Our regional fire brigades need to look at cracked walls, roofs and chimneys before crews go near them. We request a design for a four-rotor inspection drone (quadcopter) with a steerable camera.

1. Volume is 20 a year. The aim is a build cost of €2,500 each, without cameras and battery.
2. Size is the 650 mm class, measured diagonally from motor to motor. With propellers off it must stand in a vehicle locker 600 x 600 mm and 450 mm high.
3. Take-off mass is 2.3 kg, with battery and cameras.
4. It must hover for 10 minutes, drawing 350 W, on our stock pack: 14.8 V, 5,000 mAh, 155 x 50 x 35 mm, 520 g, XT90 plug.
5. Full thrust must be at least 1.8 times the weight, for gusts beside buildings.
6. It carries up to 0.2 kg of cameras. One is our action camera in its case, 37 mm wide, 64 high and 95 long, with a 1/4-20 socket 5.5 mm deep. The other is a small camera for the pilot. Either picture must reach the ground live.
7. The action camera must look from 25° above level to straight down, and keep the horizon level when the craft leans 25° either way. The picture must be free of shake, with no frame in its middle.
8. It must survive 3 g landings. Only the landing gear may come within 60 mm of the ground.
9. It flies in dry weather, under falling grit and in plaster dust. Crews must see it from below at dusk.
10. If the radio link fails, it must return by itself.
11. Our vehicle workshop must be able to change an arm or a propeller with hand tools.

The maker is a small special-aircraft firm with machining, sheet metal, welding, composites, plastics and electronics benches, and suppliers for castings, mouldings, extrusions and coatings.

**Design reasoning**

**1. Size the lift on the real mass**

The brief allows 2.3 kg. My sum of the pieces is 2.63 kg before wiring, or 25.8 N, so I size on that.

- Hover takes about 6.4 N a rotor.
- The structure must carry 14 N and 0.24 N m at each motor.
- A 3 g landing is 3 x 25.8 = 77 N, or 19 N a leg.

I choose 2216 motors of 700 rpm/V with 11 x 3.8 inch propellers. Full throttle gives an estimated 12.9 N each at 0.21 N m, against a 0.24 N m peak rating. At the same speed a 12 inch propeller takes (12/11)^5 = 1.5 times the torque. Even slowed to 7,200 rpm it would need about 0.27 N m, which is too much.

In hover a motor needs 5,550/700 + 8 x 0.22 = 9.7 V at 8 A, or 78 W. Four take 310 W, which leaves 40 W for controllers, radios, lamps and servos. The pack holds 74 Wh. Using 80% of it at 350 W gives 10 minutes.

Wiring comes on top. Thrust of 1.8 times the weight allows 51.6/1.8 = 28.7 N, or 2.92 kg, which leaves 0.29 kg for all that is added. At that mass the motors take 310 x (2.92/2.63)^1.5 = 363 W in hover. With the other 40 W, the pack then lasts 8.8 minutes.

The motors are closed, with sealed bearings. A vented cap has six 4.4 mm holes, 91 mm² in all, and the air that it draws through would carry plaster dust into the windings. Here cap and base are plain, and a rim on the base reaches 1.5 mm into the can. That leaves a running gap 0.3 mm wide, or 24 mm², with no draught through it. The price is heat: in hover at 2.92 kg a motor takes 8 x 2.92/2.63 = 8.9 A, and 8.9² x 0.22 = 17 W warms its windings. What a bought motor weighs above the 76 g drawn comes out of the 0.29 kg.

**2. Fixed arms in an X**

Folding arms would put four joints in the load path and flex the motor leads. They aren't needed: with propellers off, the craft is about 0.5 m each way. A plus layout would put a propeller over the camera, so the arms form an X. Neighbouring motors are 460 mm apart, which leaves 180 mm between discs.

Each arm is a 22 x 0.8 mm 6061-T6 tube, with the motor leads inside. At the peg hole, 14 N x 225 mm over a net 205 mm³ is 15 MPa. Two split clamps at radii 70 and 100 mm hold the tube between the hub plates. The outer one takes 14 x 255/30 = 119 N. A peg bolt through each tube stops it turning or sliding.

Each motor stands on a 3 mm aluminium seat whose tongue enters a plug in the tube's mouth. At the tongue's pin hole, 14 N x 29 mm over 18 mm³ is 23 MPa, even if the plug gives no support. Trebled at the edge of the hole, both stresses stay under the alloy's fatigue strength of about 95 MPa.

**3. Camera ahead, battery behind**

A camera under the hub makes a shorter craft. But looking 25° up, its lens would sit 23 mm under the plate with 70 mm of plate ahead. The rim would then stand 18° above level, in the middle of the picture.

So the mount goes on two rails with its axes 182 mm ahead of the centre. The 520 g battery hangs 152 mm behind and balances the 530 g mount. It slides in its straps for trimming.

The rails are 12 x 0.6 mm tube, 62 mm apart. At 3 g the mount weighs 15.6 N, about 110 mm ahead of the front legs. Shared by two rails of 58 mm³, that is 15 MPa.

**4. Servos turn the camera**

Brushless gimbal motors move more smoothly, but need their own controller and a finely balanced camera. The cost aim decides for two standard metal-gear servos of 0.85 N m.

| Axis | Steady torque | Peak torque | Mass carried | Arm that uses up the steady torque |
|---|---|---|---|---|
| Tilt | 0.28 N m | 0.85 N m | 0.30 kg | 95 mm |
| Roll | 0.38 N m | 1.15 N m | 0.37 kg | 105 mm |

No piece on either axis sits that far out. Roll gains torque from a 16 mm horn driving a 22 mm crank. Tilt needs 120° of the servo's 140°. Roll runs in two flanged 5 mm bearings, and posts stop it at 32°. Tilt runs on the servo's output and a 4 mm bearing.

Eight rubber balls carry the mount. Its hanger and roll servo float in a notch in the bottom plate.

**5. Legs for rubble**

The hub's underside is 225 mm up. With the camera pointing down and rolled to its stop, the lowest corner of the cradle clears the ground by about 78 mm.

The legs are 8 mm PA6-GF30, with windows above and pockets below. Eighty a year don't pay for a mould, so they are routed from plate. Each root is a slit clamp round the rail, and the same two bolts hold leg, rail and brace to the hub. The braces tie left and right legs, so that a landing can't spread them. Skids 330 mm long limit fore-and-aft tipping.

**6. Materials that suit 20 a year**

Carbon plates would be stiffer, but cost more, conduct, and screen the aerials. I use phenolic laminate, 2 mm for the plates and 1.5 mm for the deck. The dome is vacuum-formed ASA, which needs only a simple tool. It covers the hub's electronics from falling grit.

**7. Power that can be isolated**

- Current runs from the battery through the XT90 plug, an 80 A fuse and 6 mm² leads to the distribution board, then to four 30 A speed controllers. A fresh pack drives 4 x 17.5 = 70 A at full throttle.
- Pulling the XT90 plug isolates the pack.
- The servos have their own 5 V regulator behind a 3 A fuse, so a stalled servo can't pull down the flight controller.
- Camera leads are tied to the yoke, with separate loops for tilt and roll.

**Making**

- Routed: hub plates, deck, tray, damper plates, apron, braces and legs.
- Sawn, and drilled where needed: arms, rails, skids, peg sleeves and corner blocks.
- Laser-cut: motor seats. Laser-cut and bent: hanger, yoke and cradle, so that each is one piece.
- Milled: arm clamp halves, all 16 alike, and rail clamps.
- Turned: propeller nuts, bearing housings, roll shaft and tilt pin.
- Printed in PA12: tip plugs, dome lugs and camera saddle.
- Others: the formed dome, a four-layer distribution board, a threaded pushrod and cut pads.
- Bought: motors, propellers, controllers, servos, dampers, bearings, radios, lamps, plugs and fasteners.

**Assembly and service**

1. Press the leg nuts into the bottom plate. Fit the board, speed controllers and video transmitter.
2. Build each arm with plug, seat, motor and lamps. Lay it in its lower clamps and join the motor plugs.
3. Add the upper clamps and top plate. Level the motors, tighten, and fit the peg bolts.
4. Slide the legs onto the rails, pin the skids, and bolt both sides up from below.
5. Fit the deck and its electronics, then the battery tray.
6. Build the camera mount on the bench and clamp it to the rails.
7. Connect the leads and test on a bench supply without propellers. Fit dome, propellers and nuts, and last the battery, which is slid until the craft balances.

To change an arm, take off the dome, lift the deck to reach the lamp plug, unplug the arm's leads, remove the peg bolt and loosen the clamps. The deck has holes for the peg bolts and for a key to the outer clamp bolts. Propeller nuts turn with a 3 mm rod.

**Check against the brief**

| Target | Verdict |
|---|---|
| 20 a year | Met: no piece needs a production mould |
| €2,500 | Not costed; routed plates, servos and stock tube serve it, but the closed motors add to the cost; parts and labour must be summed before release |
| 650 mm class | Met: 650 mm |
| Locker | Met: about 510 mm at most, 368 mm high |
| 2.3 kg | Missed: 2.63 kg before wiring, 14% over |
| 10 minutes at 350 W | Missed by the sum once wiring is added: 8.8 minutes at 2.92 kg; to be tested |
| Thrust 1.8 times weight | To be tested; the estimate is 51.6/25.8 = 2.0 before wiring, and 1.8 with no margin at 2.92 kg. Both are at 14.8 V, so as the pack sags the heavier craft misses unless it sheds mass |
| Cameras 0.2 kg, live picture | Mount sized for it, with the camera screw 4.5 mm into the 5.5 mm socket; a switch selects the camera; link to be tested |
| 25° up to straight down | Met: 30° up to 90° down |
| Level horizon at 25° of lean | Range met: 30° each way; levelling by the flight controller to be tested |
| Clear, steady picture | Frame clear of the middle; shake, and blades at the edge when looking up, to be tested |
| 3 g landing | To be tested; 19 N a leg, or 21.5 N at 2.92 kg, and up to 86 N if one leg lands first, against an estimated 225 N buckling load with the foot held |
| 60 mm ground clearance | Met: about 78 mm |
| Grit and dust | To be tested; motors closed but for a 0.3 mm running gap, hub electronics covered from above. Plaster dust can enter at the hub's open sides, so the distribution board needs a coating, which isn't in the model yet |
| Seen at dusk | Nine lamps under each arm; to be tested |
| Return on lost link | Satellite receiver and flight controller fitted for it; to be tested |
| Hand-tool repair | Met, with a ready-built spare arm |

A question to the brigades: may the craft weigh up to 2.92 kg, hover for 8.8 minutes and drop below 1.8 times its weight in thrust on a sagging pack, or will they pay for a frame and mount lighter by 0.33 kg plus all that is added? Whether so much can come off is still to be worked out.

These weak spots must be settled before release:

- The legs are soft fore and aft, at an estimated 1.5 N/mm. If they fold in the landing test, they need thicker plate.
- The speed controllers have no fuses of their own. Whether the 80 A fuse blows before a shorted 1.5 mm² lead burns has to be worked out; if not, each controller needs one.
- Servo gears have play, which may show in the picture. If it does, each axis needs a spring to take it up.

So must two others:

- The closed motors cool less well than vented ones, so their heat in hover at 2.92 kg is to be tested. So is the fine dust that may still pass the running gap.
- The craft can't stay up if one rotor fails. The answer is a rule in the manual that goes out with each craft: everyone, crews included, keeps off the ground below, at least as far round as the craft flies high.

The model that follows doesn't have a lighter frame and mount. The brigades' answer on mass, hover time and thrust holds up its release, and so do the tests of the motors and the other open points.

design.py (build123d, millimetres) builds the pieces and their assembly, and ends with product, the parts list, where each made piece names the folder of its shop programs. Its other words: bodies: what moves as one, the first standing still; joins: how the copies of a body hold; joints: a tree, each at 0 in the pose drawn; stops: copies that meet at the end of a range; loops: pins that close a linkage; cables: drawn only; order: each copy with the way it comes from, and how far; show: about six seconds of the product at work; yearly: how many are made in a year; spec: the ratings, loads, sizes and flows of such a product; drives: what moves each axis; tools: tool points with their payload; balances: it walks, flies, swims or balances. Part 1 of 3:

FILE: design.py
"""Fire-brigade inspection quadcopter, 650 mm class, with a servo-driven two-axis camera mount."""

from math import acos, atan, atan2, cos, degrees, hypot, pi, radians, sin, sqrt, tan

from build123d import *


# Screw holes
M3, M3_CLEAR, M3_CLOSE = 3, 3.4, 3.2
M2, M2_CLEAR = 2, 2.4
PIN_D = 2  # spring pins
BROACH_D, BROACH_SHANK, BROACH_BODY_D, BROACH_NUT = 4.2, 1.5, 5.6, 1.5  # standard M3 broaching nuts and standoffs for laminate

# Hub
PLATE = 2
HUB_Z = 225
HUB_GAP = 30
BOTTOM_R, TOP_R, DECK_R = 109, 106, 107
DECK_GAP, DECK_T = 3, 1.5
FLOOR_Z = HUB_Z + PLATE
ARM_Z = FLOOR_Z + HUB_GAP / 2
TOP_Z = FLOOR_Z + HUB_GAP
DECK_Z = TOP_Z + PLATE + DECK_GAP
DECK_TOP = DECK_Z + DECK_T
CORNER_R = 4  # windows in the plates
BOTTOM_HOLE_D, TOP_HOLE_D = 50, 76  # the battery leads come up through one, the board lifts out through the other
NOTCH = [(28, -77), (18, -54)]  # half width and end of the two steps in which hanger and roll servo float
MID_SLOT = (84, 36, 12)  # centre, length, width
SIDE_SLOT = (83, 22, 10)
SIDE_SLOT_Y = 31
REAR_WINDOW, REAR_BRIDGE = (77, 21, 40), 14  # centre, width and length, on each side of the bridge
TOP_WINDOW = [(46, 22), (84, 46)]
ARM_WINDOW = (85, 18, 22)  # between the clamps: centre, length, width
DECK_RING_R, DECK_BRIDGE, DECK_SPOKE = 92, 48, 12
DECK_INNER_POST, DECK_POST_R, DECK_POST_TURN = (19, 39), 99.5, 22  # posts at the flight controller's corners, and beside each arm
DECK_PEG_D, DECK_KEY_D = 6.5, 4  # the peg bolts pass the deck, and a key reaches the outer clamp bolts

# Arms, in the order front right, front left, rear left, rear right, as the craft flies: its nose is -y and its right side -x
# For all other pieces, left and right are as seen from the front
ARM_ANGLES = (-135, -45, 45, 135)
QUARTERS = [(-1, -1), (1, -1), (1, 1), (-1, 1)]
MOTOR_R = 325
ARM_D, ARM_WALL = 22, 0.8
CLAMP_PLAY = 0.05  # clamps are bored over size and drawn shut
GROMMET_BORE, GROMMET_L, GROMMET_LIP = 18, 4, 1
ARM_FROM, ARM_TO = 64, 302
CLAMP_AT = (70, 100)
CLAMP_W, CLAMP_T, CLAMP_GAP, CLAMP_BOLT = 35, 6, 0.5, 14
CLAMP_H = (HUB_GAP - CLAMP_GAP) / 2
PEG_R = CLAMP_AT[1]
SLEEVE_D, SLEEVE_WALL, SLEEVE_L, SLEEVE_HOLE_D = 4, 0.4, 21.5, 4.1  # leads the peg bolt between the motor leads
SEAT_D, SEAT_T, SEAT_NECK, SEAT_RELIEF = 34, 3, 19, 8
SEAT_VENT_D, SEAT_VENT_R = 6, 11  # let air to the underside of the closed motor
TONGUE_W, TONGUE_L = 14, 28
PLUG_D, PLUG_L, PLUG_WALL, PLUG_WAY = 20.1, 30, 1.5, 11.6
PLUG_PLAY, PLUG_PIN_D = 0.3, 2.6  # the adhesive fills the play
TIP_PIN_R = 296
LAMPS, LAMP_PITCH, LAMP_FIRST_R = 9, 18.5, 289
LAMP, LAMP_H, STRIP_W, STRIP_T = 4.5, 2.2, 9, 0.5
STRIP_FROM, STRIP_TO = 134, 293

# Motor 2216 and propeller 11 x 3.8 inch
MOTOR_Z = ARM_Z + SEAT_T / 2
MOTOR_D, MOTOR_H, MOTOR_BASE_D, MOTOR_BASE_H = 28, 32, 27, 4
MOTOR_HOLES = [(8, 0), (-8, 0), (0, 9.5), (0, -9.5)]  # standard 16 x 19 cross
MOTOR_TURN = 45  # the cross lies askew, so that the leads point into the tube
STATOR_D, STATOR_H, STATOR_Z, STATOR_BORE, TEETH, POLES = 22, 16, 8.5, 11, 12, 14
CAN_Z, CAP_Z, CAN_WALL, AIR_GAP = 5.5, 28, 1, 0.3
MOTOR_RIM = (0.5, 3)  # on the base, reaching into the can against dust: width and height
MOTOR_SHAFT_D, MOTOR_BEARING_Z = 4, (1.5, 21)
PROP_Z, PROP_HUB_D, PROP_HUB_H, STUD_D, STUD_L = 36.5, 14, 8, 6, 16
KNURL_TEETH, KNURL = 18, (0.6, 0.3)  # on the propeller's seat: width and depth
MARK_Z, MARK = 2.5, (0.5, 0.2)  # the groove that marks a left-hand thread: width and depth
PROP_PITCH = 97
BLADE = [(5.5, 8, 5), (14, 13, 4.2), (28, 21, 3.2), (46, 27, 2.6), (68, 29, 2.2), (92, 26, 1.8), (115, 19, 1.4), (132, 12, 1.1), (140, 4, 0.7)]  # radius, chord, thickness
BLADE_STEEPEST = 30
SPINNER_D, SPINNER_H, SPINNER_BARREL, SPINNER_TIP_R = 12.5, 19, 6, 4
SPINNER_THREAD, SPINNER_DRILL, SPINNER_DEPTH = 10, 5, 13
TOMMY_D, TOMMY_Z = 3, 12

# Dome
DOME_Z = DECK_TOP + 1.5
DOME_R, DOME_H, DOME_WALL = 106.5, 93, 1
SKIRT_H, SKIRT_DRAFT = 22, 3
DOME_FLANK, DOME_SHOULDER_R, DOME_CROWN_R = (80, 72), 63, 34
DOME_FLANK_R, DOME_FLANK_SLOPE = 125, 41
DOME_HOLE_D, DOME_SCREW_D = 10, 4  # the puck's plug passes the first
TRIM_H, TRIM_WALL, TRIM_JOINT = 7, 1.1, -122
LUG_ANGLES = (0, 90, 180)
LUG_FROM, LUG_W, LUG_H, LUG_SCREW_Z = 93, 16, 18, 13
LUG_FOOT = [(98, 4.5), (98, -4.5)]
PUCK_D, PUCK_H, PUCK_TAPE = 52, 9, 0.1
DOME_WASHER = (3.2, 7, 0.5)

# Rails, legs and skids
RAIL_D, RAIL_WALL, RAIL_X, RAIL_DROP = 12, 0.6, 31, 12
RAIL_Z = HUB_Z - RAIL_DROP
RAIL_FRONT, RAIL_L = -173.5, 370  # the mount's front clamps are set against the caps
RAIL_Y = RAIL_FRONT + RAIL_L / 2
CAP_WALL, CAP_L, CAP_BORE = 0.8, 12, 11.7
RAIL_CLAMP_T, RAIL_CLAMP_R, RAIL_CLAMP_W, RAIL_CLAMP_FLANGE = 6, 8, 26, 5
RAIL_BOLT = 9.5
RAIL_SLIT_Z, RAIL_SLIT, RAIL_LUG = 3, 1, 3
LEG_Y, LEG_T = (-47, 47), 8  # centred under the mass
LEG_ROOT_X, LEG_ROOT_H, LEG_HEEL_X, LEG_SLIT = (17, 46), 24, 48.5, 3.2
BRACE_W = 10
BRACE_Z = HUB_Z - LEG_ROOT_H - PLATE
KNEE_OUT, KNEE_IN = (116, 167), (114, 146)
LEG_ARCS = (600, 255, 205, 330)  # upper outside, lower outside, lower inside, upper inside
LEG_BAR, LEG_RIM, LEG_POCKET = 4.5, 1.5, 2
LEG_WINDOW, LEG_POCKET_ENDS = (((54, 209), -30), ((109, 163), -45)), (((113, 160), -45), ((136, 112), -66))  # each end: a place and an angle
LEG_STRUT_AT, LEG_STRUT, LEG_CORNER = ((74, 194), -38), 2.5, 1.6
SKID_X, FOOT_D, ANKLE_W = 150, 15, 7
SKID_Z = FOOT_D / 2
SKID_D, SKID_WALL, SKID_L, SKID_PLAY = 8, 1, 330, 0.05
SKID_Y = sum(LEG_Y) / 2

# Battery and its tray
BATTERY = (50, 155, 35)
BATTERY_Y = 152
TRAY_W, TRAY_L, TRAY_CLAMP_Y, TRAY_WAIST = 92, 116, 20, 66
TRAY_WINDOW = (24, 92)
STRAP_W, STRAP_T, STRAP_Y = 20, 1.5, 40
STRAP_X = BATTERY[0] / 2 + STRAP_T / 2
PAD = (34, 108, 4)
TRAY_Z = RAIL_Z - RAIL_DROP - PLATE
BATTERY_TOP = TRAY_Z - PAD[2]
POWER_PLUG_AT, POWER_PLUG_LEAN, POWER_PLUG_L = (-67, 194, 186), 30, 19
XT90, XT90_PITCH, XT90_PIN_D, XT90_NOSE, XT90_WALL = (10.3, 21), 11, 4.5, 10, 1  # standard XT90
BALANCE_PLUG_AT = (13, 238, 152)
LEAD_D, LEAD_TIE_X, LEAD_TIE_Y = 5.5, 9.8, 40  # 6 mm2 silicone wire
LEAD_Z = HUB_Z - LEAD_D / 2 - 0.1
FUSE, FUSE_BODY_L, FUSE_END = (14, 43, 9), 18, (12, 6)  # standard MIDI fuse, with its sleeve

# Electronics
BOARD_D, BOARD_T, BOARD_POST = 72, 1.6, 8
BOARD_HOLE_R = 45 / sqrt(2)  # standard 45 mm square
BOARD_Z = FLOOR_Z + BOARD_POST
BATTERY_PADS = [(-7, 0), (7, 0)]  # plus and minus
ESC_PADS = [(27, 9.2), (27, 17)]  # plus and minus, in each quarter
BATTERY_PAD_D, ESC_PAD_D = 4.4, 2.15  # plated holes for 6 and 1.5 mm2 wire
LAMP_SOCKET = (14.5, 25.5)
VIDEO_SOCKET, CONTROL_SOCKET, SERVO_SOCKET = (0, 23.5), (0, -23.5), (24.3, 0)
XH_PITCH, PH_PITCH, XA_PITCH = 2.5, 2, 2.5  # standard JST sockets: XH for flight controller and servo regulator, PH for the lamps, latching XA for the video sender
ESC, ESC_AT = (45, 25, 9), (72.5, 14)
BULLET_D, BULLET_PIN, BULLET_SLEEVE_D, BULLET_SOCKET_L, BULLET_PLUG_L = 3.5, 7, 4.6, 12, 6  # standard 3.5 mm bullet
BULLET_X, BULLET_PITCH, BULLET_Z = 69, 5.5, ARM_Z + 3.6  # under the top plate's side windows
TIE_W, TIE_T, TIE_HOLE_D = 3.6, 1.2, 4.4
CONTROLLER, CONTROLLER_PAD = (44, 62, 15), (40, 56, 3)
RECEIVER, RECEIVER_Y = (42, 24, 12), 62
TELEMETRY, TELEMETRY_Y = (46, 26, 10), -79
STUB_AT, STUB_D, STUB_L, STUB_JACK = (-12, 6), 8, 50, 8  # the telemetry aerial, on a standard SMA
REGULATOR, REGULATOR_Y = (32, 20, 12), -54
SIGNAL_PLUG, SIGNAL_KEY, SIGNAL_IN, SIGNAL_OUT, SIGNAL_PLAY = (4, 7), (1.2, 0.7), 4, 4, 0.1  # keyed plugs: section, key, length in and out of the socket
PORT_PITCH = 7
COUPLING, COUPLING_AT, COUPLING_LEAN, COUPLING_GRIP = (6, 10, 14), (-47, -64, 189), 8, 0.04  # the socket of the tilt servo's extension lead

# Video transmitter and aerials
SENDER, SENDER_AT = (40, 40, 21), (77, -4)
SMA_AT, SMA_D, SMA_L = (97, -10, 219), 6.35, 6  # standard SMA, 1/4-36
AERIAL_HEAD_AT, AERIAL_LEAN, AERIAL_HEAD = (41, -23), 15, (40, 33, 17)
WHIP_AT, WHIP_D, WHIP_L = (88, -57), 2, 52

# Dampers
DAMPER_Y = -158
DAMPERS = [(sx * x, sy * y) for x, y in ((21.5, 33), (38, 22)) for sx in (-1, 1) for sy in (-1, 1)]
DAMPER_D, DAMPER_GAP, DAMPER_NECK, DAMPER_LIP_D, DAMPER_LIP = 19, 14, 9, 14, 2
DAMPER_MARGIN, DAMPER_WEB, DAMPER_WINDOW = 8, 3, (26, 44)  # the plates reach so far round each damper, and between them
DAMPER_CLAMP_Y, DAMPER_CLAMP_SHIFT = 6, 4  # behind the cradle's sweep
FLOAT_Z = FLOOR_Z + DAMPER_GAP

# Standard hobby servo, 25-tooth spline
SERVO_L, SERVO_W, SERVO_UP, SERVO_DOWN, SERVO_AXIS = 40.4, 20, 10, 26.7, 10.1
EARS_L, EAR_T, EAR_PITCH = 54.5, 2.5, (49.5, 10)
COLLAR_D, COLLAR_H, SPLINE_D, SPLINE_H, SPLINE_TEETH = 13, 1.6, 5.9, 3.8, 25
SERVO_MID = SERVO_AXIS - SERVO_L / 2
SERVO_TOP = SERVO_UP + COLLAR_H + SPLINE_H + 1.2
EAR_HOLES = [(SERVO_MID + sx * EAR_PITCH[0] / 2, sy * EAR_PITCH[1] / 2) for sx in (-1, 1) for sy in (-1, 1)]
SERVO_WINDOW = (SERVO_L + 0.7, SERVO_W + 0.7)
HORN_R, HORN_T, WHEEL_D, WHEEL_T, WHEEL_HOLE_R = 16, 2.5, 30, 4, 7

# Camera mount
AXIS_Y, AXIS_Z = -182, 150  # roll and tilt axes cross here
ROLL_POSE, TILT_POSE, HORN_POSE = 2.5, 15, 3
HANGER_Y, HANGER_T, HANGER_W, HANGER_BEND = -86, 3, 36, 3
HANGER_FOOT, HANGER_FLANGE_W, HANGER_SHOULDER, HANGER_CORNER = 16, 22, 7, 5
HANGER_SCREW_Y = (-8, 26)  # from the dampers' middle
ROLL_SERVO_X, ROLL_SERVO_Z = 2, 215
HOUSING_D, HOUSING_L, HOUSING_FLANGE_D, HOUSING_FLANGE, HOUSING_SCREW_R = 15, 16, 28, 5, 11
ROLL_BEARING, SMALL_BEARING = (5, 11, 5), (4, 9, 4)  # F685 and 684
BEARING_LIP_D, BEARING_LIP = 12.5, 1
YOKE_Y = HANGER_Y - SERVO_TOP - AXIS_Y
YOKE_T, YOKE_H, YOKE_BEND, CRANK_R = 2.5, 20, 2.5, 22
ROLL_LIMIT, STOP_X, STOP_D, STOP_L = 32, 10, 6, 20  # the yoke's upper edge meets two posts on the hanger, 2 degrees past the controller's limit
STOP_Z = AXIS_Z + (YOKE_H / 2 + STOP_D / 2 + STOP_X * sin(radians(ROLL_LIMIT))) / cos(radians(ROLL_LIMIT))
SHAFT_FLANGE_D, SHAFT_FLANGE, SHAFT_SHOULDER_D, SHAFT_SCREW_R = 22, 5, 6.6, 7.5
SHAFT_PILOT_D, SHAFT_PILOT, SHAFT_THREAD_D, SHAFT_THREAD_L = 6, 2, 4, 8
SHAFT_SHOULDER = SERVO_TOP - YOKE_T - HOUSING_FLANGE - BEARING_LIP
SHAFT_JOURNAL = HOUSING_L + 2 * BEARING_LIP - 0.2
SHAFT_FIT, SEAT_FIT = 0.02, 0.03  # play of the journal, and of the seats in which retaining compound holds the bearings
HOUSING_HOLE_D = 15.25
LINK_BALL_D, LINK_BALL_H, LINK_L, LINK_THREAD, ROD_L, ROD_THREAD = 4.8, 6, 17, 9, 45, 11  # threads
CRADLE_W, CRADLE_T, CRADLE_BEND, CRADLE_FLOOR = 142, 1.5, 1.5, -16.5
CRADLE_FRONT, CRADLE_BACK, CHEEK_LEFT, CHEEK_RIGHT = -20, 25, 14.5, 10
CHEEK_NOSE = [(-32, 14.5), (-40, 8)]  # round the servo's far ear, which points forward and so swings away from the rails
TILT_SERVO_X = -CRADLE_W / 2 + CRADLE_T + EAR_T
YOKE_LEFT, YOKE_RIGHT = TILT_SERVO_X - SERVO_TOP, CRADLE_W / 2 + 2
PIVOT_D, PIVOT_T, PIVOT_PILOT_D, PIVOT_PILOT, PIVOT_BORE, PIVOT_SCREW_R = 21, 4, 11, 2, 7.6, 7.8
TRUNNION_PILOT_D, TRUNNION_PILOT, TRUNNION_FLANGE_D, TRUNNION_FLANGE = 5, 1.3, 10, 1.5  # the tilt pin
TRUNNION_SHANK_D, TRUNNION_SHANK, TRUNNION_L, TRUNNION_FIT = 5.5, 4.2, 10.5, 0.01
TRUNNION_THREAD, TRUNNION_DRILL_D, TRUNNION_DRILL = 5, 2.5, 5.8
CLIP, CLIP_GROOVE, CLIP_Z = (3.2, 7, 0.6), 0.65, 8.8  # standard DIN 6799; the bearing floats 0.3 each way between shank and clip, and the servo locates the cradle
WIDE_WASHER = (3.2, 9, 0.8)  # standard ISO 7093 M3
BLOCK, BLOCK_L, BLOCK_X, BLOCK_SCREW_X, APRON_SCREW_X = 10, 18, 59, 55, 63
BLOCK_Y, BLOCK_Z = CRADLE_FRONT + BLOCK / 2, CRADLE_FLOOR - CRADLE_T - BLOCK / 2
APRON_H, APRON_TOP, APRON_NOTCH = 17, 6, (72, 2)
CLINCH_D = 4.2

# Cameras
CASE_X, CASE_R, CASE_KEEL, CASE_WALL = -20, 18.5, 28, 2
CASE_LENS_Z, CASE_BACK, CASE_DOOR, CASE_FRONT = 45.5, 38, -40, -50
CASE_PORT, CASE_PORT_D = (17, 24), 4  # for the video lead
CASE_SPIGOT, CATCH_Y, CATCH = 4, -35, (2, 0.6)
CASE_HINGE_AT, CASE_HINGE_D, CASE_KNUCKLE = (-20, -36.5, 28), 6, 4
TRIPOD_D, TRIPOD_DEPTH, TRIPOD_SCREW_L, TRIPOD_CLEAR = 6.35, 5.5, 7.5, 6.6  # standard 1/4-20 tripod socket, ISO 1222: the screw stands 4.5 into it
SADDLE_L, SADDLE_T, SADDLE_LIP, SADDLE_PLAY, SADDLE_PEG_Y = 32, 1.5, (2, 5), 0.2, 11
SADDLE_SLOT = (4.2, M3_CLOSE)  # the rear peg's, along the line of the pegs: it takes up the scatter of their distance
PILOT, PILOT_AT, PILOT_SCREW = (25, 25, 28), (31, -2), 8
SWITCH, SWITCH_AT, SWITCH_PORT_X = (15, 26, 15), (54, 9), -4

UP = (Align.CENTER, Align.CENTER, Align.MIN)
DOWN = (Align.CENTER, Align.CENTER, Align.MAX)


def polar(r, angle):
    return r * cos(radians(angle)), r * sin(radians(angle))


def on_arms(*spots):
    """Spots given along and across an arm, on all four arms."""
    return [tuple(Vector(x, y).rotate(Axis.Z, a))[:2] for a in ARM_ANGLES for x, y in spots]


def facing(at, z_dir, x_dir=None):
    return Location(Plane(origin=at, x_dir=x_dir, z_dir=z_dir))


def holes(spots, d):
    with Locations(*spots):
        Circle(d / 2, mode=Mode.SUBTRACT)


LEG_BOLTS = [(s * (RAIL_X + side * RAIL_BOLT), y) for y in LEG_Y for s in (1, -1) for side in (-1, 1)]
BOARD_HOLES = [polar(BOARD_HOLE_R, a) for a in (0, 90, 180, 270)]
LUG_SCREWS = [tuple(Vector(x, y).rotate(Axis.Z, a))[:2] for a in LUG_ANGLES for x, y in LUG_FOOT]
DECK_POSTS = [(sx * DECK_INNER_POST[0], sy * DECK_INNER_POST[1]) for sx, sy in QUARTERS] + on_arms(polar(DECK_POST_R, DECK_POST_TURN))


def rail_screws(y, shift=0):
    return [(s * (RAIL_X + side * RAIL_BOLT), shift + sy * y) for s in (1, -1) for sy in (1, -1) for side in (-1, 1)]


# ---------------------------------------------------------------- hub

def make_bottom_plate():
    with BuildPart() as plate:
        with BuildSketch() as outline:
            Circle(BOTTOM_R)
            for half, end in NOTCH:
                with Locations((0, end)):
                    Rectangle(2 * half, BOTTOM_R, align=(Align.CENTER, Align.MAX), mode=Mode.SUBTRACT)
            fillet([v for v in outline.vertices() if v.Y < 0 and abs(v.X) <= NOTCH[0][0] + 0.1], CORNER_R - 1)
            Circle(BOTTOM_HOLE_D / 2, mode=Mode.SUBTRACT)
            with Locations(*[(s * (REAR_BRIDGE + REAR_WINDOW[1]) / 2, REAR_WINDOW[0]) for s in (-1, 1)]):
                RectangleRounded(*REAR_WINDOW[1:], CORNER_R, mode=Mode.SUBTRACT)
            with PolarLocations(ARM_WINDOW[0], 4, ARM_ANGLES[0]):
                RectangleRounded(*ARM_WINDOW[1:], CORNER_R, mode=Mode.SUBTRACT)
            with PolarLocations(MID_SLOT[0], 2):
                SlotOverall(*MID_SLOT[1:], mode=Mode.SUBTRACT)
            with GridLocations(2 * SIDE_SLOT[0], 2 * SIDE_SLOT_Y, 2, 2):
                SlotOverall(*SIDE_SLOT[1:], mode=Mode.SUBTRACT)
            holes(on_arms(*[(r, CLAMP_BOLT) for r in CLAMP_AT], (PEG_R, 0)) + BOARD_HOLES, M3_CLOSE)
            holes(LEG_BOLTS, BROACH_D)
            holes([WHIP_AT], WHIP_D + 0.1)
            holes([(s * (LEAD_TIE_X + TIE_T / 2), LEAD_TIE_Y) for s in (-1, 1)], TIE_HOLE_D)
        extrude(amount=PLATE)
    return plate.part


def make_top_plate():
    with BuildSketch() as window:
        Polygon(*[(x, -y) for x, y in TOP_WINDOW], *TOP_WINDOW[::-1], align=None)
        fillet(window.vertices(), CORNER_R)
    with BuildPart() as plate:
        with BuildSketch():
            Circle(TOP_R)
            Circle(TOP_HOLE_D / 2, mode=Mode.SUBTRACT)
            with PolarLocations(0, 4):
                add(window.sketch, mode=Mode.SUBTRACT)
            with PolarLocations(ARM_WINDOW[0], 4, ARM_ANGLES[0]):
                RectangleRounded(*ARM_WINDOW[1:], CORNER_R, mode=Mode.SUBTRACT)
            holes(on_arms(*[(r, -CLAMP_BOLT) for r in CLAMP_AT], (PEG_R, 0)), M3_CLOSE)
            holes(DECK_POSTS, BROACH_D)
        extrude(amount=PLATE)
    return plate.part


def make_deck():
    with BuildSketch() as windows:
        Circle(DECK_RING_R)
        Rectangle(DECK_BRIDGE, 2 * DECK_R, mode=Mode.SUBTRACT)
        Rectangle(2 * DECK_R, DECK_SPOKE, mode=Mode.SUBTRACT)
        fillet(windows.vertices(), CORNER_R)
    with BuildPart() as deck:
        with BuildSketch():
            Circle(DECK_R)
            add(windows.sketch, mode=Mode.SUBTRACT)
            holes(DECK_POSTS, M3_CLEAR)
            holes(on_arms((PEG_R, 0)), DECK_PEG_D)
            holes(on_arms((CLAMP_AT[1], -CLAMP_BOLT)), DECK_KEY_D)
            holes(LUG_SCREWS, M2_CLEAR)
        extrude(amount=DECK_T)
    return deck.part


def make_arm_clamp():
    """Half a clamp, the arm's axis along z. One bolt passes it and the other is tapped into it, so that both halves are alike."""
    with BuildPart() as half:
        with BuildSketch():
            with Locations((0, -HUB_GAP / 2)):
                Rectangle(CLAMP_W, CLAMP_H, align=(Align.CENTER, Align.MIN))
            Circle((ARM_D + CLAMP_PLAY) / 2, mode=Mode.SUBTRACT)
        extrude(amount=CLAMP_T / 2, both=True)
        with BuildSketch(Plane.XZ):
            for x, d in ((CLAMP_BOLT, M3_CLOSE), (0, M3_CLOSE), (-CLAMP_BOLT, M3)):
                with Locations((x, 0)):
                    Circle(d / 2)
        extrude(amount=HUB_GAP, mode=Mode.SUBTRACT)
    return half.part


# ---------------------------------------------------------------- arms

def make_arm():
    with BuildPart() as arm:
        with BuildSketch(Plane.YZ.offset(ARM_FROM)):
            Circle(ARM_D / 2)
            Circle(ARM_D / 2 - ARM_WALL, mode=Mode.SUBTRACT)
        extrude(amount=ARM_TO - ARM_FROM)
        for x, d in ((PEG_R, SLEEVE_HOLE_D), (TIP_PIN_R, PIN_D)):
            with Locations((x, 0)):
                Cylinder(d / 2, 2 * ARM_D, mode=Mode.SUBTRACT)
    return arm.part


def make_peg_sleeve():
    """Goes across the tube before the leads do; the clamp's halves shut it in."""
    with BuildPart() as sleeve:
        Cylinder(SLEEVE_D / 2, SLEEVE_L)
        Hole(SLEEVE_D / 2 - SLEEVE_WALL)
    return sleeve.part


def make_tip_plug():
    """Fills the tube's mouth: a slot for the seat's tongue, over it the way for the motor leads, and a hollow under it."""
    with BuildSketch(Plane.YZ) as way:
        Circle(PLUG_D / 2 - PLUG_WALL)
        Rectangle(PLUG_WAY, PLUG_D, align=(Align.CENTER, Align.MIN), mode=Mode.INTERSECT)
        Rectangle(TONGUE_W + PLUG_PLAY, SEAT_T + PLUG_PLAY)
    with BuildSketch(Plane.YZ.offset(-PLUG_L)) as hollow:
        Circle(PLUG_D / 2 - PLUG_WALL)
        with Locations((0, -(SEAT_T + PLUG_PLAY) / 2 - PLUG_WALL)):
            Rectangle(PLUG_D, PLUG_D, align=(Align.CENTER, Align.MAX), mode=Mode.INTERSECT)
    with BuildPart() as plug:
        with BuildSketch(Plane.YZ):
            Circle(PLUG_D / 2)
        extrude(amount=-PLUG_L)
        chamfer(plug.edges().sort_by(Axis.X)[0], 0.5)
        extrude(way.sketch, amount=PLUG_L, dir=(-1, 0, 0), mode=Mode.SUBTRACT)
        extrude(hollow.sketch, amount=PLUG_L - PLUG_WALL, dir=(1, 0, 0), mode=Mode.SUBTRACT)
        with Locations((TIP_PIN_R - ARM_TO, 0)):
            Cylinder(PLUG_PIN_D / 2, ARM_D, mode=Mode.SUBTRACT)
    return plug.part


def make_arm_grommet():
    """Keeps the motor leads off the edge of the tube's inner mouth."""
    with BuildPart() as grommet:
        Cylinder(ARM_D / 2 - ARM_WALL + 0.2, GROMMET_L, align=UP)
        chamfer(grommet.edges().group_by(Axis.Z)[-1], 0.5)
        Cylinder(ARM_D / 2, GROMMET_LIP, align=DOWN)
        Hole(GROMMET_BORE / 2)
    return grommet.part


SEAT_HOLES = [tuple(Vector(x, y).rotate(Axis.Z, MOTOR_TURN))[:2] for x, y in MOTOR_HOLES]


def make_motor_seat():
    neck = MOTOR_R - ARM_TO
    with BuildPart() as seat:
        with BuildSketch() as outline:
            Circle(SEAT_D / 2)
            Rectangle(neck, SEAT_NECK, align=(Align.MAX, Align.CENTER))
            Rectangle(neck + TONGUE_L, TONGUE_W, align=(Align.MAX, Align.CENTER))
            fillet([v for v in outline.vertices() if -neck + 1 < v.X < 0], 5)
            fillet(outline.vertices().group_by(Axis.X)[0], 2)
            holes([(0, 0)], SEAT_RELIEF)
            holes([polar(SEAT_VENT_R, a) for a in (-90, 0, 90)], SEAT_VENT_D)
            holes(SEAT_HOLES, M3_CLEAR)
            holes([(TIP_PIN_R - MOTOR_R, 0)], PIN_D)
        extrude(amount=-SEAT_T)
    return seat.part


def make_lamp_strip():
    with BuildPart() as strip:
        with BuildSketch(Plane.YZ.offset(STRIP_FROM)):
            Circle(ARM_D / 2 + STRIP_T)
            Circle(ARM_D / 2, mode=Mode.SUBTRACT)
            Rectangle(STRIP_W, ARM_D, align=(Align.CENTER, Align.MAX), mode=Mode.INTERSECT)
        extrude(amount=STRIP_TO - STRIP_FROM)
        with Locations(*[(LAMP_FIRST_R - k * LAMP_PITCH, 0, -ARM_D / 2 - 0.1) for k in range(LAMPS)]):
            Box(LAMP, LAMP, LAMP_H + STRIP_T, align=DOWN)
        chamfer(strip.edges().group_by(Axis.Z)[0], 0.8)
    return strip.part


# ---------------------------------------------------------------- rotors

def make_motor_base():
    bore, outside, width = SMALL_BEARING
    top = MOTOR_BEARING_Z[1] + width
    with BuildPart() as base:
        with BuildSketch():
            Circle(MOTOR_BASE_D / 2)
            holes(MOTOR_HOLES, M3)
        extrude(amount=MOTOR_BASE_H)
        with BuildSketch(Plane.XY.offset(MOTOR_BASE_H)):
            Circle(MOTOR_D / 2 - CAN_WALL - AIR_GAP)
            Circle(MOTOR_D / 2 - CAN_WALL - AIR_GAP - MOTOR_RIM[0], mode=Mode.SUBTRACT)
        extrude(amount=MOTOR_RIM[1])
        Cylinder(STATOR_BORE / 2, top, align=UP)
        Cylinder(outside / 2 - 0.5, top, align=UP, mode=Mode.SUBTRACT)
        Cylinder(outside / 2, MOTOR_BEARING_Z[0] + width, align=UP, mode=Mode.SUBTRACT)
        with Locations((0, 0, top)):
            Cylinder(outside / 2, width, align=DOWN, mode=Mode.SUBTRACT)
    return base.part


def stator_section():
    with BuildSketch(Plane.XY.offset(STATOR_Z)) as section:
        Circle(STATOR_D / 2)
        Circle(STATOR_D / 2 - 0.8, mode=Mode.SUBTRACT)
        with PolarLocations(STATOR_D / 2, TEETH, 180 / TEETH):
            Rectangle(3, 1.2, mode=Mode.SUBTRACT)
        with PolarLocations(STATOR_D / 2 - 3, TEETH):
            Rectangle(5, 1.6)
        Circle(STATOR_BORE / 2 + 1)
        Circle(STATOR_BORE / 2, mode=Mode.SUBTRACT)
    return section.sketch


def make_motor_stator():
    with BuildPart() as stator:
        extrude(stator_section(), amount=STATOR_H)
    return stator.part


def make_motor_winding():
    with BuildPart() as winding:
        with BuildSketch(Plane.XY.offset(STATOR_Z - 2.5)):
            Circle(STATOR_D / 2 - 1)
            Circle(STATOR_BORE / 2 + 1.2, mode=Mode.SUBTRACT)
            with PolarLocations(STATOR_D / 2 - 1, TEETH, 180 / TEETH):
                Rectangle(5.4, 0.6, mode=Mode.SUBTRACT)  # between the coils
        extrude(amount=STATOR_H + 5)
        extrude(stator_section(), amount=STATOR_H, mode=Mode.SUBTRACT)
    return winding.part


def make_motor_bearing():
    bore, outside, width = SMALL_BEARING
    with BuildPart() as bearing:
        Cylinder(outside / 2, width, align=UP)
        Hole(bore / 2)
    return bearing.part


def make_motor_can():
    """The steel ring with its magnets."""
    with BuildPart() as can:
        with BuildSketch(Plane.XY.offset(STATOR_Z)):
            Circle(MOTOR_D / 2 - CAN_WALL / 2)
            Circle(STATOR_D / 2 + AIR_GAP, mode=Mode.SUBTRACT)
            with PolarLocations(STATOR_D / 2, POLES):
                Rectangle(MOTOR_D / 4, 1.2, mode=Mode.SUBTRACT)
        extrude(amount=STATOR_H)
        with BuildSketch(Plane.XY.offset(CAN_Z)):
            Circle(MOTOR_D / 2)
            Circle(MOTOR_D / 2 - CAN_WALL, mode=Mode.SUBTRACT)
        extrude(amount=CAP_Z - CAN_Z)
        with BuildSketch(Plane.XZ):
            with Locations(*[(MOTOR_D / 2, z) for z in (13, 17, 21, 25)]):
                Rectangle(0.4, 0.6)
        revolve(axis=Axis.Z, mode=Mode.SUBTRACT)
    return can.part


def make_motor_bell():
    """The closed cap with the propeller adapter: a knurled seat and an M6 stud."""
    with BuildPart() as bell:
        with Locations((0, 0, CAP_Z)):
            Cylinder(MOTOR_D / 2, MOTOR_H - CAP_Z, align=UP)
        chamfer(bell.edges().group_by(Axis.Z)[-1], 0.8)
        with Locations((0, 0, CAP_Z)):
            Cylinder(MOTOR_D / 2 - 1.5, 2, align=UP, mode=Mode.SUBTRACT)
            Cylinder(4.5, 2, align=UP)
        with Locations((0, 0, MOTOR_H)):
            Cone(PROP_HUB_D / 2 + 0.5, PROP_HUB_D / 2 - 0.5, PROP_Z - MOTOR_H, align=UP)
            Cylinder(MOTOR_SHAFT_D / 2, MOTOR_H, align=DOWN, mode=Mode.SUBTRACT)
        with Locations((0, 0, PROP_Z)):
            with PolarLocations(PROP_HUB_D / 2 - 1.5, KNURL_TEETH):
                Box(3, *KNURL, align=DOWN, mode=Mode.SUBTRACT)
            Cylinder(STUD_D / 2, STUD_L, align=UP)
        chamfer(bell.edges().group_by(Axis.Z)[-1], 0.6)
    return bell.part


def marked(part, radius, z):
    """With the groove of a left-hand thread."""
    with BuildPart() as left:
        add(part)
        with BuildSketch(Plane.XZ):
            with Locations((radius, z)):
                Rectangle(2 * MARK[1], MARK[0])
        revolve(axis=Axis.Z, mode=Mode.SUBTRACT)
    return left.part


def make_left_hand_bell():
    return marked(make_motor_bell(), MOTOR_D / 2, CAP_Z + 1)


def make_motor_shaft():
    """With the clip under the lower bearing and the collar over the upper one."""
    with BuildPart() as shaft:
        Cylinder(MOTOR_SHAFT_D / 2 - 0.01, MOTOR_H, align=UP)
        with Locations((0, 0, MOTOR_BEARING_Z[0] - 0.05)):
            Cylinder(2.8, 0.6, align=DOWN)
        with Locations((0, 0, CAP_Z)):
            Cylinder(2.8, CAP_Z - MOTOR_BEARING_Z[1] - SMALL_BEARING[2] - 0.05, align=DOWN)
    return shaft.part


def propeller(hand):
    """hand 1 turns anticlockwise from above."""
    sections = []
    for r, chord, thick in BLADE:
        pitch = min(degrees(atan(PROP_PITCH / (2 * pi * r))), BLADE_STEEPEST)
        place = Pos(r, 0, PROP_HUB_H / 2) * Rot(hand * pitch, 0, 0)
        nose, tail = (0, hand * 0.42 * chord, 0), (0, -hand * 0.58 * chord, 0)
        back = [nose, (0, hand * 0.34 * chord, 0.45 * thick), (0, hand * 0.1 * chord, 0.7 * thick), (0, -hand * 0.25 * chord, 0.52 * thick), tail]
        face = [tail, (0, -hand * 0.1 * chord, -0.25 * thick), (0, hand * 0.3 * chord, -0.28 * thick), nose]
        sections.append(Face(place * Wire([Edge.make_spline([Vector(p) for p in side]) for side in (back, face)])))
    with BuildPart() as blade:
        loft(sections)
    with BuildPart() as prop:
        Cylinder(PROP_HUB_D / 2, PROP_HUB_H, align=UP)
        with PolarLocations(0, 2):
            add(blade.part)
        Hole(STUD_D / 2 + 0.05)
    return prop.part


def make_propeller_ccw():
    return propeller(1)


def make_propeller_cw():
    return propeller(-1)


SPINNER_NOSE = polar(SPINNER_TIP_R, 20)[0], SPINNER_H - SPINNER_TIP_R + polar(SPINNER_TIP_R, 20)[1]


def spinner_outline():
    with BuildLine() as outline:
        barrel = Line((SPINNER_D / 2, 0), (SPINNER_D / 2, SPINNER_BARREL))
        TangentArc(barrel @ 1, SPINNER_NOSE, tangent=(0, 1))
        RadiusArc(SPINNER_NOSE, (0, SPINNER_H), -SPINNER_TIP_R)
    return outline.line


def make_spinner_nut():
    point = SPINNER_DRILL / 2 / tan(radians(59))
    with BuildPart() as nut:
        with BuildSketch(Plane.XZ):
            with BuildLine():
                add(spinner_outline())
                Polyline((0, SPINNER_H), (0, SPINNER_DEPTH + point), (SPINNER_DRILL / 2, SPINNER_DEPTH), (SPINNER_DRILL / 2, SPINNER_THREAD),
                         (STUD_D / 2, SPINNER_THREAD), (STUD_D / 2, 0), (SPINNER_D / 2, 0))
            make_face()
        revolve(axis=Axis.Z)
        with BuildSketch(Plane.YZ):
            with Locations((0, TOMMY_Z)):
                Circle(TOMMY_D / 2)
        extrude(amount=SPINNER_D, both=True, mode=Mode.SUBTRACT)
    return nut.part


def make_left_hand_spinner_nut():
    return marked(make_spinner_nut(), SPINNER_D / 2, MARK_Z)


# ---------------------------------------------------------------- dome

def skirt_r(z):
    return DOME_R - z * tan(radians(SKIRT_DRAFT))


def dome_section(inset=0, below=0):
    """Half the section of all that lies inside the dome's skin, or inset from it."""
    skirt = Vector(skirt_r(SKIRT_H), SKIRT_H) - Vector(*polar(inset, 2 * SKIRT_DRAFT))
    flank = Vector(*DOME_FLANK) - Vector(*polar(inset, DOME_FLANK_SLOPE))
    with BuildSketch() as half:
        with BuildLine():
            Polyline((DOME_CROWN_R, DOME_H - inset), (0, DOME_H - inset), (0, -below), (skirt_r(-below) - inset, -below), skirt)
            RadiusArc(skirt, flank, inset - DOME_FLANK_R)
            RadiusArc(flank, (DOME_CROWN_R, DOME_H - inset), inset - DOME_SHOULDER_R)
        make_face()
    return Plane.XZ * half.sketch


DOME_SCREW_Z = LUG_SCREW_Z + DECK_TOP - DOME_Z
DOME_SCREWS = [Rot(0, 0, a) * Pos(skirt_r(DOME_SCREW_Z), 0, DOME_SCREW_Z) * Rot(0, 90 - SKIRT_DRAFT, 0) for a in LUG_ANGLES]


def make_dome():
    with BuildPart() as dome:
        revolve(dome_section(), Axis.Z)
        revolve(dome_section(DOME_WALL, 1), Axis.Z, mode=Mode.SUBTRACT)
        with Locations((0, 0, DOME_H)):
            Cylinder(DOME_HOLE_D / 2, 10, mode=Mode.SUBTRACT)
        with Locations(*DOME_SCREWS):
            Cylinder(DOME_SCREW_D / 2, 10, mode=Mode.SUBTRACT)
    return dome.part


def make_dome_trim():
    """A U-profile round the dome's rim, butted at the front left."""
    low, high = DECK_TOP - DOME_Z, TRIM_H + DECK_TOP - DOME_Z
    with BuildPart() as trim:
        with BuildSketch(Plane.XZ) as section:
            Polygon((skirt_r(low) - DOME_WALL - TRIM_WALL, low), (skirt_r(low) + TRIM_WALL, low), (skirt_r(high) + TRIM_WALL, high), (skirt_r(high) - DOME_WALL - TRIM_WALL, high), align=None)
            fillet(section.vertices(), 0.5)
            Polygon((DOME_R - DOME_WALL - 0.01, 0), (DOME_R + 0.01, 0), (skirt_r(TRIM_H) + 0.01, TRIM_H), (skirt_r(TRIM_H) - DOME_WALL - 0.01, TRIM_H), align=None, mode=Mode.SUBTRACT)
        revolve(axis=Axis.Z, revolution_arc=359.5)
    return trim.part


def make_dome_lug():
    """Stands on the deck; its face lies in the dome's skirt, above the trim."""
    face = lambda z: skirt_r(z + DECK_TOP - DOME_Z) - DOME_WALL - 0.03
    step = TRIM_H + 1.5
    with BuildPart() as lug:
        with BuildSketch(Plane.XZ):
            Polygon((LUG_FROM, 0), (face(0) - 2, 0), (face(0) - 2, step - 1), (face(step), step + 0.5),
                    (face(LUG_H - 1), LUG_H - 1), (face(LUG_H) - 1, LUG_H), (LUG_FROM + 3, LUG_H), (LUG_FROM, step), align=None)
        revolve(axis=Axis.Z)
        Box(2 * DOME_R, LUG_W, 2 * LUG_H, align=(Align.MIN, Align.CENTER, Align.CENTER), mode=Mode.INTERSECT)
        with Locations(*LUG_FOOT):
            Cylinder(0.9, 7, align=UP, mode=Mode.SUBTRACT)
        with Locations(Pos(0, 0, DOME_Z - DECK_TOP) * DOME_SCREWS[0]):
            Cylinder(2, DOME_WALL + 6, align=DOWN, mode=Mode.SUBTRACT)
    return lug.part


def make_positioning_puck():
    with BuildPart() as puck:
        Cylinder(PUCK_D / 2, PUCK_H, align=UP)
        chamfer(puck.edges().group_by(Axis.Z)[-1], 2.5, 9)
        fillet(puck.edges().filter_by(GeomType.CIRCLE).sort_by(Axis.Z)[1:], 2.4)
        with BuildSketch(Plane.YZ) as arrow:  # the rib that points forward
            with Locations((-PUCK_D / 2 - 1, 0)):
                Rectangle(PUCK_D / 2, PUCK_H + 0.6, align=Align.MIN)
            fillet(arrow.vertices().group_by(Axis.Y)[-1], 3)
        extrude(amount=1.8, both=True)
    return puck.part


# ---------------------------------------------------------------- legs and rails

def leg_arcs():
    """The leg's four edges, from the root down the outside and up the inside."""
    foot = SKID_Z + FOOT_D / 4
    ends = [((LEG_ROOT_X[1], HUB_Z), KNEE_OUT), (KNEE_OUT, (SKID_X + ANKLE_W / 2, foot)),
            ((SKID_X - ANKLE_W / 2, foot), KNEE_IN), (KNEE_IN, (LEG_HEEL_X, HUB_Z - LEG_ROOT_H))]
    return [RadiusArc(a, b, sign * r, mode=Mode.PRIVATE).edge() for (a, b), r, sign in zip(ends, LEG_ARCS, (1, 1, -1, -1))]


def leg_blade():
    with BuildSketch() as blade:
        with BuildLine():
            arcs = leg_arcs()
            add(arcs)
            Line(arcs[1] @ 1, arcs[2] @ 0)
            Polyline(arcs[3] @ 1, (LEG_ROOT_X[0], HUB_Z - LEG_ROOT_H), (LEG_ROOT_X[0], HUB_Z), arcs[0] @ 0)
        make_face()
    return blade.sketch


def leg_recess(outer, inner, by, ends, strut=None):
    """What lies so far inside two of the leg's edges, between two ends that are given by a place and an angle."""
    (start, first), (end, last) = ends
    with BuildSketch() as recess:
        with Locations(outer.arc_center):
            Circle(outer.radius - by)
        with Locations(inner.arc_center):
            Circle(inner.radius + by, mode=Mode.SUBTRACT)
        Rectangle(SKID_X, HUB_Z, align=Align.MIN, mode=Mode.INTERSECT)
        for at, angle, align in ((start, first, Align.MAX), (end, last, Align.MIN)):
            with Locations(Location((*at, 0), angle)):
                Rectangle(2 * HUB_Z, 2 * HUB_Z, align=(align, Align.CENTER), mode=Mode.SUBTRACT)
        if strut:
            with Locations(Location((*strut[0], 0), strut[1])):
                Rectangle(LEG_STRUT, HUB_Z, mode=Mode.SUBTRACT)
        fillet(recess.vertices(), LEG_CORNER)
    return recess.sketch


def leg_windows():
    arcs = leg_arcs()
    return leg_recess(arcs[0], arcs[3], LEG_BAR, LEG_WINDOW, LEG_STRUT_AT)


def leg_pocket():
    arcs = leg_arcs()
    return leg_recess(arcs[1], arcs[2], LEG_RIM, LEG_POCKET_ENDS)


def leg_outline():
    blade, windows = leg_blade(), leg_windows()
    with BuildSketch() as outline:
        add(blade)
        with Locations((SKID_X, SKID_Z)):
            Circle(FOOT_D / 2)
        fillet([v for v in outline.vertices() if SKID_Z + 1 < v.Y < FOOT_D], 5)
        fillet([v for v in outline.vertices() if (Vector(v) - Vector(*KNEE_IN)).length < 1], 30)
        holes([(SKID_X, SKID_Z)], SKID_D + SKID_PLAY)
        holes([(RAIL_X, RAIL_Z)], RAIL_D + CLAMP_PLAY)
        with Locations((RAIL_X, RAIL_Z)):
            Rectangle(RAIL_X, LEG_SLIT, align=(Align.MAX, Align.CENTER), mode=Mode.SUBTRACT)
        add(windows, mode=Mode.SUBTRACT)
    return outline.sketch


def make_leg():
    """Drawn flat: x across the craft, y up. Its root is a slit clamp round the rail."""
    outline, pocket = leg_outline(), leg_pocket()
    with BuildPart() as leg:
        extrude(outline, amount=LEG_T / 2, both=True)
        for side in (1, -1):
            extrude(Pos(0, 0, side * LEG_T / 2) * pocket, amount=LEG_POCKET, dir=(0, 0, -side), mode=Mode.SUBTRACT)
        with Locations(*[Location((RAIL_X + side * RAIL_BOLT, HUB_Z, 0), (-90, 0, 0)) for side in (-1, 1)]):
            Cylinder(M3_CLOSE / 2, LEG_ROOT_H, align=DOWN, mode=Mode.SUBTRACT)
        with Locations(Location((SKID_X, SKID_Z, 0), (0, 90, 0))):
            Cylinder(PIN_D / 2, FOOT_D, mode=Mode.SUBTRACT)
    return leg.part


def make_leg_brace():
    """Ties a left and a right leg under their roots, so that a landing can't spread them."""
    with BuildPart() as brace:
        with BuildSketch():
            RectangleRounded(2 * LEG_ROOT_X[1], BRACE_W, CORNER_R - 1)
            holes([(x, 0) for x, y in LEG_BOLTS if y == LEG_Y[0]], M3_CLOSE)
        extrude(amount=PLATE)
    return brace.part


def make_skid():
    with BuildPart() as skid:
        with BuildSketch(Plane.XZ):
            Circle(SKID_D / 2)
            Circle(SKID_D / 2 - SKID_WALL, mode=Mode.SUBTRACT)
        extrude(amount=SKID_L / 2, both=True)
        with Locations(*[Location((0, y - SKID_Y, 0), (0, 90, 0)) for y in LEG_Y]):
            Cylinder(PIN_D / 2, 2 * SKID_D, mode=Mode.SUBTRACT)
    return skid.part


def make_skid_plug():
    with BuildPart() as plug:
        Cylinder(SKID_D / 2 - SKID_WALL - 0.3, 8, align=DOWN)
        with Locations(*[(0, 0, -z) for z in (1.5, 4, 6.5)]):
            Cone(SKID_D / 2 - SKID_WALL - 0.5, SKID_D / 2 - SKID_WALL + 0.25, 1.5, align=DOWN)  # barbs
        Cylinder(SKID_D / 2 - 0.8, 0.6, align=UP)
    return plug.part


def make_rail():
    with BuildPart() as rail:
        with BuildSketch(Plane.XZ):
            Circle(RAIL_D / 2)
            Circle(RAIL_D / 2 - RAIL_WALL, mode=Mode.SUBTRACT)
        extrude(amount=RAIL_L / 2, both=True)
    return rail.part


def make_rail_cap():
    with BuildPart() as cap:
        with Locations((0, 0, 1.5)):
            Cylinder(RAIL_D / 2 + CAP_WALL, CAP_L, align=DOWN)
        fillet(cap.edges().group_by(Axis.Z)[-1], 1.2)
        Cylinder(CAP_BORE / 2, CAP_L, align=DOWN, mode=Mode.SUBTRACT)
    return cap.part


RAIL_LUG_Z = RAIL_SLIT_Z - RAIL_SLIT / 2 - RAIL_LUG


def tangent_point(corner, side):
    """Where a line from corner touches the clamp's ring."""
    return polar(RAIL_CLAMP_R, degrees(atan2(corner[1], corner[0]) + side * acos(RAIL_CLAMP_R / hypot(*corner))))


def rail_clamp_outline():
    left, right = (-RAIL_CLAMP_W / 2, RAIL_DROP - RAIL_CLAMP_FLANGE), (RAIL_CLAMP_W / 2, RAIL_LUG_Z)
    with BuildSketch() as outline:
        with BuildLine():
            Polyline(tangent_point(left, 1), left, (left[0], RAIL_DROP), (right[0], RAIL_DROP), right, tangent_point(right, -1))
            ThreePointArc(tangent_point(right, -1), (0, -RAIL_CLAMP_R), tangent_point(left, 1))
        make_face()
    return outline.sketch


def make_rail_clamp():
    """The rail's axis along z. The screw at +x crosses the slit and draws it shut."""
    outline = rail_clamp_outline()
    with BuildPart() as clamp:
        with BuildSketch():
            add(outline)
            Circle((RAIL_D + CLAMP_PLAY) / 2, mode=Mode.SUBTRACT)
            with Locations((0, RAIL_SLIT_Z)):
                Rectangle(RAIL_CLAMP_W, RAIL_SLIT, align=(Align.MIN, Align.CENTER), mode=Mode.SUBTRACT)
        extrude(amount=RAIL_CLAMP_T / 2, both=True)
        for x, d, deep in ((-RAIL_BOLT, M3, 2 * RAIL_DROP), (RAIL_BOLT, M3_CLOSE, RAIL_DROP - RAIL_SLIT_Z), (RAIL_BOLT, M3, 2 * RAIL_DROP)):
            with Locations(Location((x, RAIL_DROP, 0), (-90, 0, 0))):
                Cylinder(d / 2, deep, align=DOWN, mode=Mode.SUBTRACT)
    return clamp.part


# ---------------------------------------------------------------- battery and electronics

def make_battery_tray():
    with BuildPart() as tray:
        with BuildSketch() as outline:
            Rectangle(TRAY_WAIST, TRAY_L)
            Rectangle(TRAY_W, 2 * TRAY_CLAMP_Y + 12)
            fillet(outline.vertices(), CORNER_R)
            with GridLocations(2 * STRAP_X, 2 * STRAP_Y, 2, 2):
                SlotOverall(STRAP_W + 1.5, 3.5, rotation=90, mode=Mode.SUBTRACT)
            RectangleRounded(*TRAY_WINDOW, CORNER_R, mode=Mode.SUBTRACT)
            holes(rail_screws(TRAY_CLAMP_Y), M3_CLOSE)
        extrude(amount=PLATE)
    return tray.part


def pad(size, window=None):
    with BuildPart() as sheet:
        with BuildSketch():
            RectangleRounded(*size[:2], 3)
            if window:
                RectangleRounded(*window, 3, mode=Mode.SUBTRACT)
        extrude(amount=size[2])
    return sheet.part


def make_battery_pad():
    return pad(PAD, TRAY_WINDOW)


def make_controller_pad():
    return pad(CONTROLLER_PAD)


def case(size, corner):
    with BuildPart() as box:
        Box(*size, align=UP)
        fillet(box.edges(), corner)
    return box.part


def make_battery():
    return case(BATTERY, 3)


def band(corners, width, thick):
    """A strap drawn tight round corners, in the plane XZ."""
    with BuildSketch() as inside:
        Polygon(*corners, align=None)
    with BuildPart() as strap:
        with BuildSketch(Plane.XZ):
            add(inside.sketch)
            offset(amount=thick)
            add(inside.sketch, mode=Mode.SUBTRACT)
        extrude(amount=width / 2, both=True)
    return strap.part


def make_battery_strap():
    x, low = BATTERY[0] / 2, -PAD[2] - BATTERY[2]
    return band([(-x, low), (x, low), (x, PLATE), (-x, PLATE)], STRAP_W, STRAP_T)


def tie(corners, head_z=ESC[2]):
    with BuildPart() as closed:
        add(band(corners, TIE_W, TIE_T))
        with Locations((0, 0, head_z)):
            Box(6.4, 6.2, 4.5, align=UP)
    return closed.part


TIE_Y = ESC_AT[1] + ESC[1] / 2


def make_controller_tie():
    return tie([(-TIE_Y, -PLATE), (TIE_Y, -PLATE), (TIE_Y, ESC[2]), (-TIE_Y, ESC[2])])


def make_sender_tie():
    low = -PLATE - SENDER[2]
    return tie([(-TIE_Y, -PLATE), (SENDER_AT[1] - SENDER[1] / 2, low), (SENDER_AT[1] + SENDER[1] / 2, low), (TIE_Y, -PLATE), (TIE_Y, ESC[2]), (-TIE_Y, ESC[2])])

def make_lead_tie():
    """Takes the pull on the battery leads before it reaches the board."""
    low = -PLATE - LEAD_D - 0.2
    return tie([(-LEAD_TIE_X, low), (LEAD_TIE_X, low), (LEAD_TIE_X, 0), (-LEAD_TIE_X, 0)], 0)


def make_fuse_tie():
    """Round the left rail, the fuse on it and the black lead beside the fuse; the rail's axis is y."""
    r, x, top = RAIL_D / 2, FUSE[0] / 2, RAIL_D / 2 + FUSE[2]
    under_rail = [polar(r / cos(radians(22.5)), a) for a in (202.5, 247.5, 292.5, 337.5)]
    return tie([(-x, top), (-x, r), *under_rail, (x + LEAD_D + 0.2, top - LEAD_D + 1), (x + LEAD_D + 0.2, top)], top)


def make_yoke_tie():
    """Holds the leads on the yoke's upper edge, between the loops for tilt and roll."""
    high = YOKE_H / 2 + YOKE_TIE_ROOM
    return tie([(-YOKE_T / 2, -YOKE_H / 2), (YOKE_T / 2, -YOKE_H / 2), (YOKE_T / 2, high), (-YOKE_T / 2, high)], high)


def xt90_section(inset=0):
    with BuildSketch() as section:
        Rectangle(XT90[0] - 2 * inset, XT90[1] - 2 * inset)
        chamfer(section.vertices().group_by(Axis.Y)[-1], 3 - inset / 2)
    return section.sketch


XT90_POLES = [(0, s * XT90_PITCH / 2) for s in (-1, 1)]


def make_power_plug():
    """The battery's half, whose live contacts lie sunk in its nose."""
    body, nose = xt90_section(), xt90_section(XT90_WALL + 0.05)
    with BuildPart() as plug:
        extrude(body, amount=-POWER_PLUG_L)
        fillet(plug.edges().group_by(Axis.Z)[0], 1.5)
        extrude(nose, amount=XT90_NOSE)
        with Locations(*XT90_POLES):
            Cylinder(XT90_PIN_D / 2, XT90_NOSE, align=UP, mode=Mode.SUBTRACT)
    return plug.part


def make_power_socket():
    body, mouth = xt90_section(), xt90_section(XT90_WALL)
    with BuildPart() as socket:
        extrude(body, amount=POWER_PLUG_L)
        fillet(socket.edges().group_by(Axis.Z)[-1], 1.5)
        extrude(mouth, amount=XT90_NOSE + 0.5, mode=Mode.SUBTRACT)
        with Locations(*[(x, y, 1) for x, y in XT90_POLES]):
            Cylinder(XT90_PIN_D / 2, XT90_NOSE, align=UP)
    return socket.part


def make_main_fuse():
    """z = 0 is its back, with which the sleeved ends are flush."""
    with BuildPart() as fuse:
        Box(FUSE_END[0], FUSE[1], FUSE_END[1], align=DOWN)
        fillet(fuse.edges().filter_by(Axis.Y), 1.5)
        Box(FUSE[0], FUSE_BODY_L, FUSE[2], align=DOWN)
    return fuse.part


def make_bullet_plug():
    with BuildPart() as plug:
        Cylinder(BULLET_D / 2, BULLET_PIN, align=UP)
        chamfer(plug.edges().group_by(Axis.Z)[-1], 0.5)
        Cylinder(BULLET_SLEEVE_D / 2, BULLET_PLUG_L, align=DOWN)
    return plug.part


def make_bullet_socket():
    with BuildPart() as socket:
        Cylinder(BULLET_SLEEVE_D / 2, BULLET_SOCKET_L, align=UP)
        Cylinder(BULLET_D / 2, BULLET_PIN + 0.5, align=UP, mode=Mode.SUBTRACT)
    return socket.part


def signal_nose(play=0):
    """What a signal plug has in its socket; z = 0 is the socket's mouth."""
    with BuildPart() as nose:
        with BuildSketch():
            Rectangle(SIGNAL_PLUG[0] + play, SIGNAL_PLUG[1] + play)
            Rectangle(SIGNAL_KEY[0] + play, (SIGNAL_PLUG[1] + play) / 2 + SIGNAL_KEY[1], align=(Align.CENTER, Align.MIN))
        extrude(amount=-SIGNAL_IN - abs(play))
    return nose.part


def make_signal_plug():
    nose = signal_nose()
    with BuildPart() as plug:
        add(nose)
        chamfer(plug.edges().group_by(Axis.Z)[0], 0.3)
        Box(SIGNAL_PLUG[0] + 0.6, SIGNAL_PLUG[1] + 0.6, SIGNAL_OUT, align=UP)
    return plug.part


def port(size, side, y=0, upright=True):
    """The mouth of a socket at half height in a case's -x or +x wall."""
    return facing((side * size[0] / 2, y, size[2] / 2), (side, 0, 0), (0, side, 0) if upright else (0, 0, 1))


def with_sockets(body, ports, play=SIGNAL_PLAY):
    socket = signal_nose(play)
    with BuildPart() as unit:
        add(body)
        with Locations(*ports):
            add(socket, mode=Mode.SUBTRACT)
    return unit.part


def make_lead_socket():
    """It hangs free in the lead, so its shell grips the plug."""
    return with_sockets(case(COUPLING, 0.6), [Pos(0, 0, COUPLING[2])], play=-COUPLING_GRIP)


def make_balance_plug():
    with BuildPart() as plug:
        Box(13, 4, 7.5)
        with GridLocations(8, 0, 2, 1):
            Box(1, 5.4, 7.5)
    return plug.part


def make_distribution_board():
    with BuildPart() as board:
        with BuildSketch():
            Circle(BOARD_D / 2)
            holes(BOARD_HOLES, M3_CLOSE)
            holes(BATTERY_PADS, BATTERY_PAD_D)
            holes([(sx * x, sy * y) for sx, sy in QUARTERS for x, y in ESC_PADS], ESC_PAD_D)
        extrude(amount=BOARD_T)
    return board.part


def make_speed_controller():
    with BuildPart() as controller:
        add(case(ESC, 2))
        with Locations(*[(0, y, ESC[2]) for y in (-6, -2, 2, 6)]):
            Box(ESC[0] - 14, 1.2, 1, mode=Mode.SUBTRACT)  # the heat sink under the sleeve
    return controller.part


CONTROLLER_PORTS = {(side, n): port(CONTROLLER, side, n * PORT_PITCH) for side in (-1, 1) for n in range(-3, 4)}
REGULATOR_PORTS = {(side, n): port(REGULATOR, side, n * PORT_PITCH / 2) for side in (-1, 1) for n in (-1, 1)}
RECEIVER_PORT, TELEMETRY_PORT = port(RECEIVER, -1), port(TELEMETRY, 1, upright=False)
SENDER_PORTS = [Pos(0, 0, -SENDER[2]) * port(SENDER, -1, n * PORT_PITCH) for n in (-1, 1)]
SWITCH_PORTS = [facing((SWITCH_PORT_X, -SWITCH[1] / 2, SWITCH[2] / 2), (0, -1, 0), (1, 0, 0)), port(SWITCH, -1, CASE_PORT[0] - SWITCH_AT[1])]


def make_flight_controller():
    return with_sockets(case(CONTROLLER, 2.5), CONTROLLER_PORTS.values())


def make_servo_regulator():
    return with_sockets(case(REGULATOR, 1), REGULATOR_PORTS.values())


def make_receiver():
    return with_sockets(case(RECEIVER, 1.5), [RECEIVER_PORT])


def make_telemetry_radio():
    body = with_sockets(case(TELEMETRY, 1.5), [TELEMETRY_PORT])
    with BuildPart() as radio:
        add(body)
        with Locations((*STUB_AT, TELEMETRY[2])):
            Cylinder(SMA_D / 2, STUB_JACK, align=UP)
    return radio.part


def make_telemetry_aerial():
    """z = 0 seats on the end of the radio's jack."""
    with BuildPart() as aerial:
        with Locations((0, 0, -SMA_L)):
            Cylinder(STUB_D / 2, STUB_L, align=UP)
        fillet(aerial.edges().group_by(Axis.Z)[-1], 3)
        Cylinder(SMA_D / 2, SMA_L, align=DOWN, mode=Mode.SUBTRACT)
    return aerial.part


SMA_PLACE = (SENDER[0] / 2, SMA_AT[1] - SENDER_AT[1], SMA_AT[2] - HUB_Z)
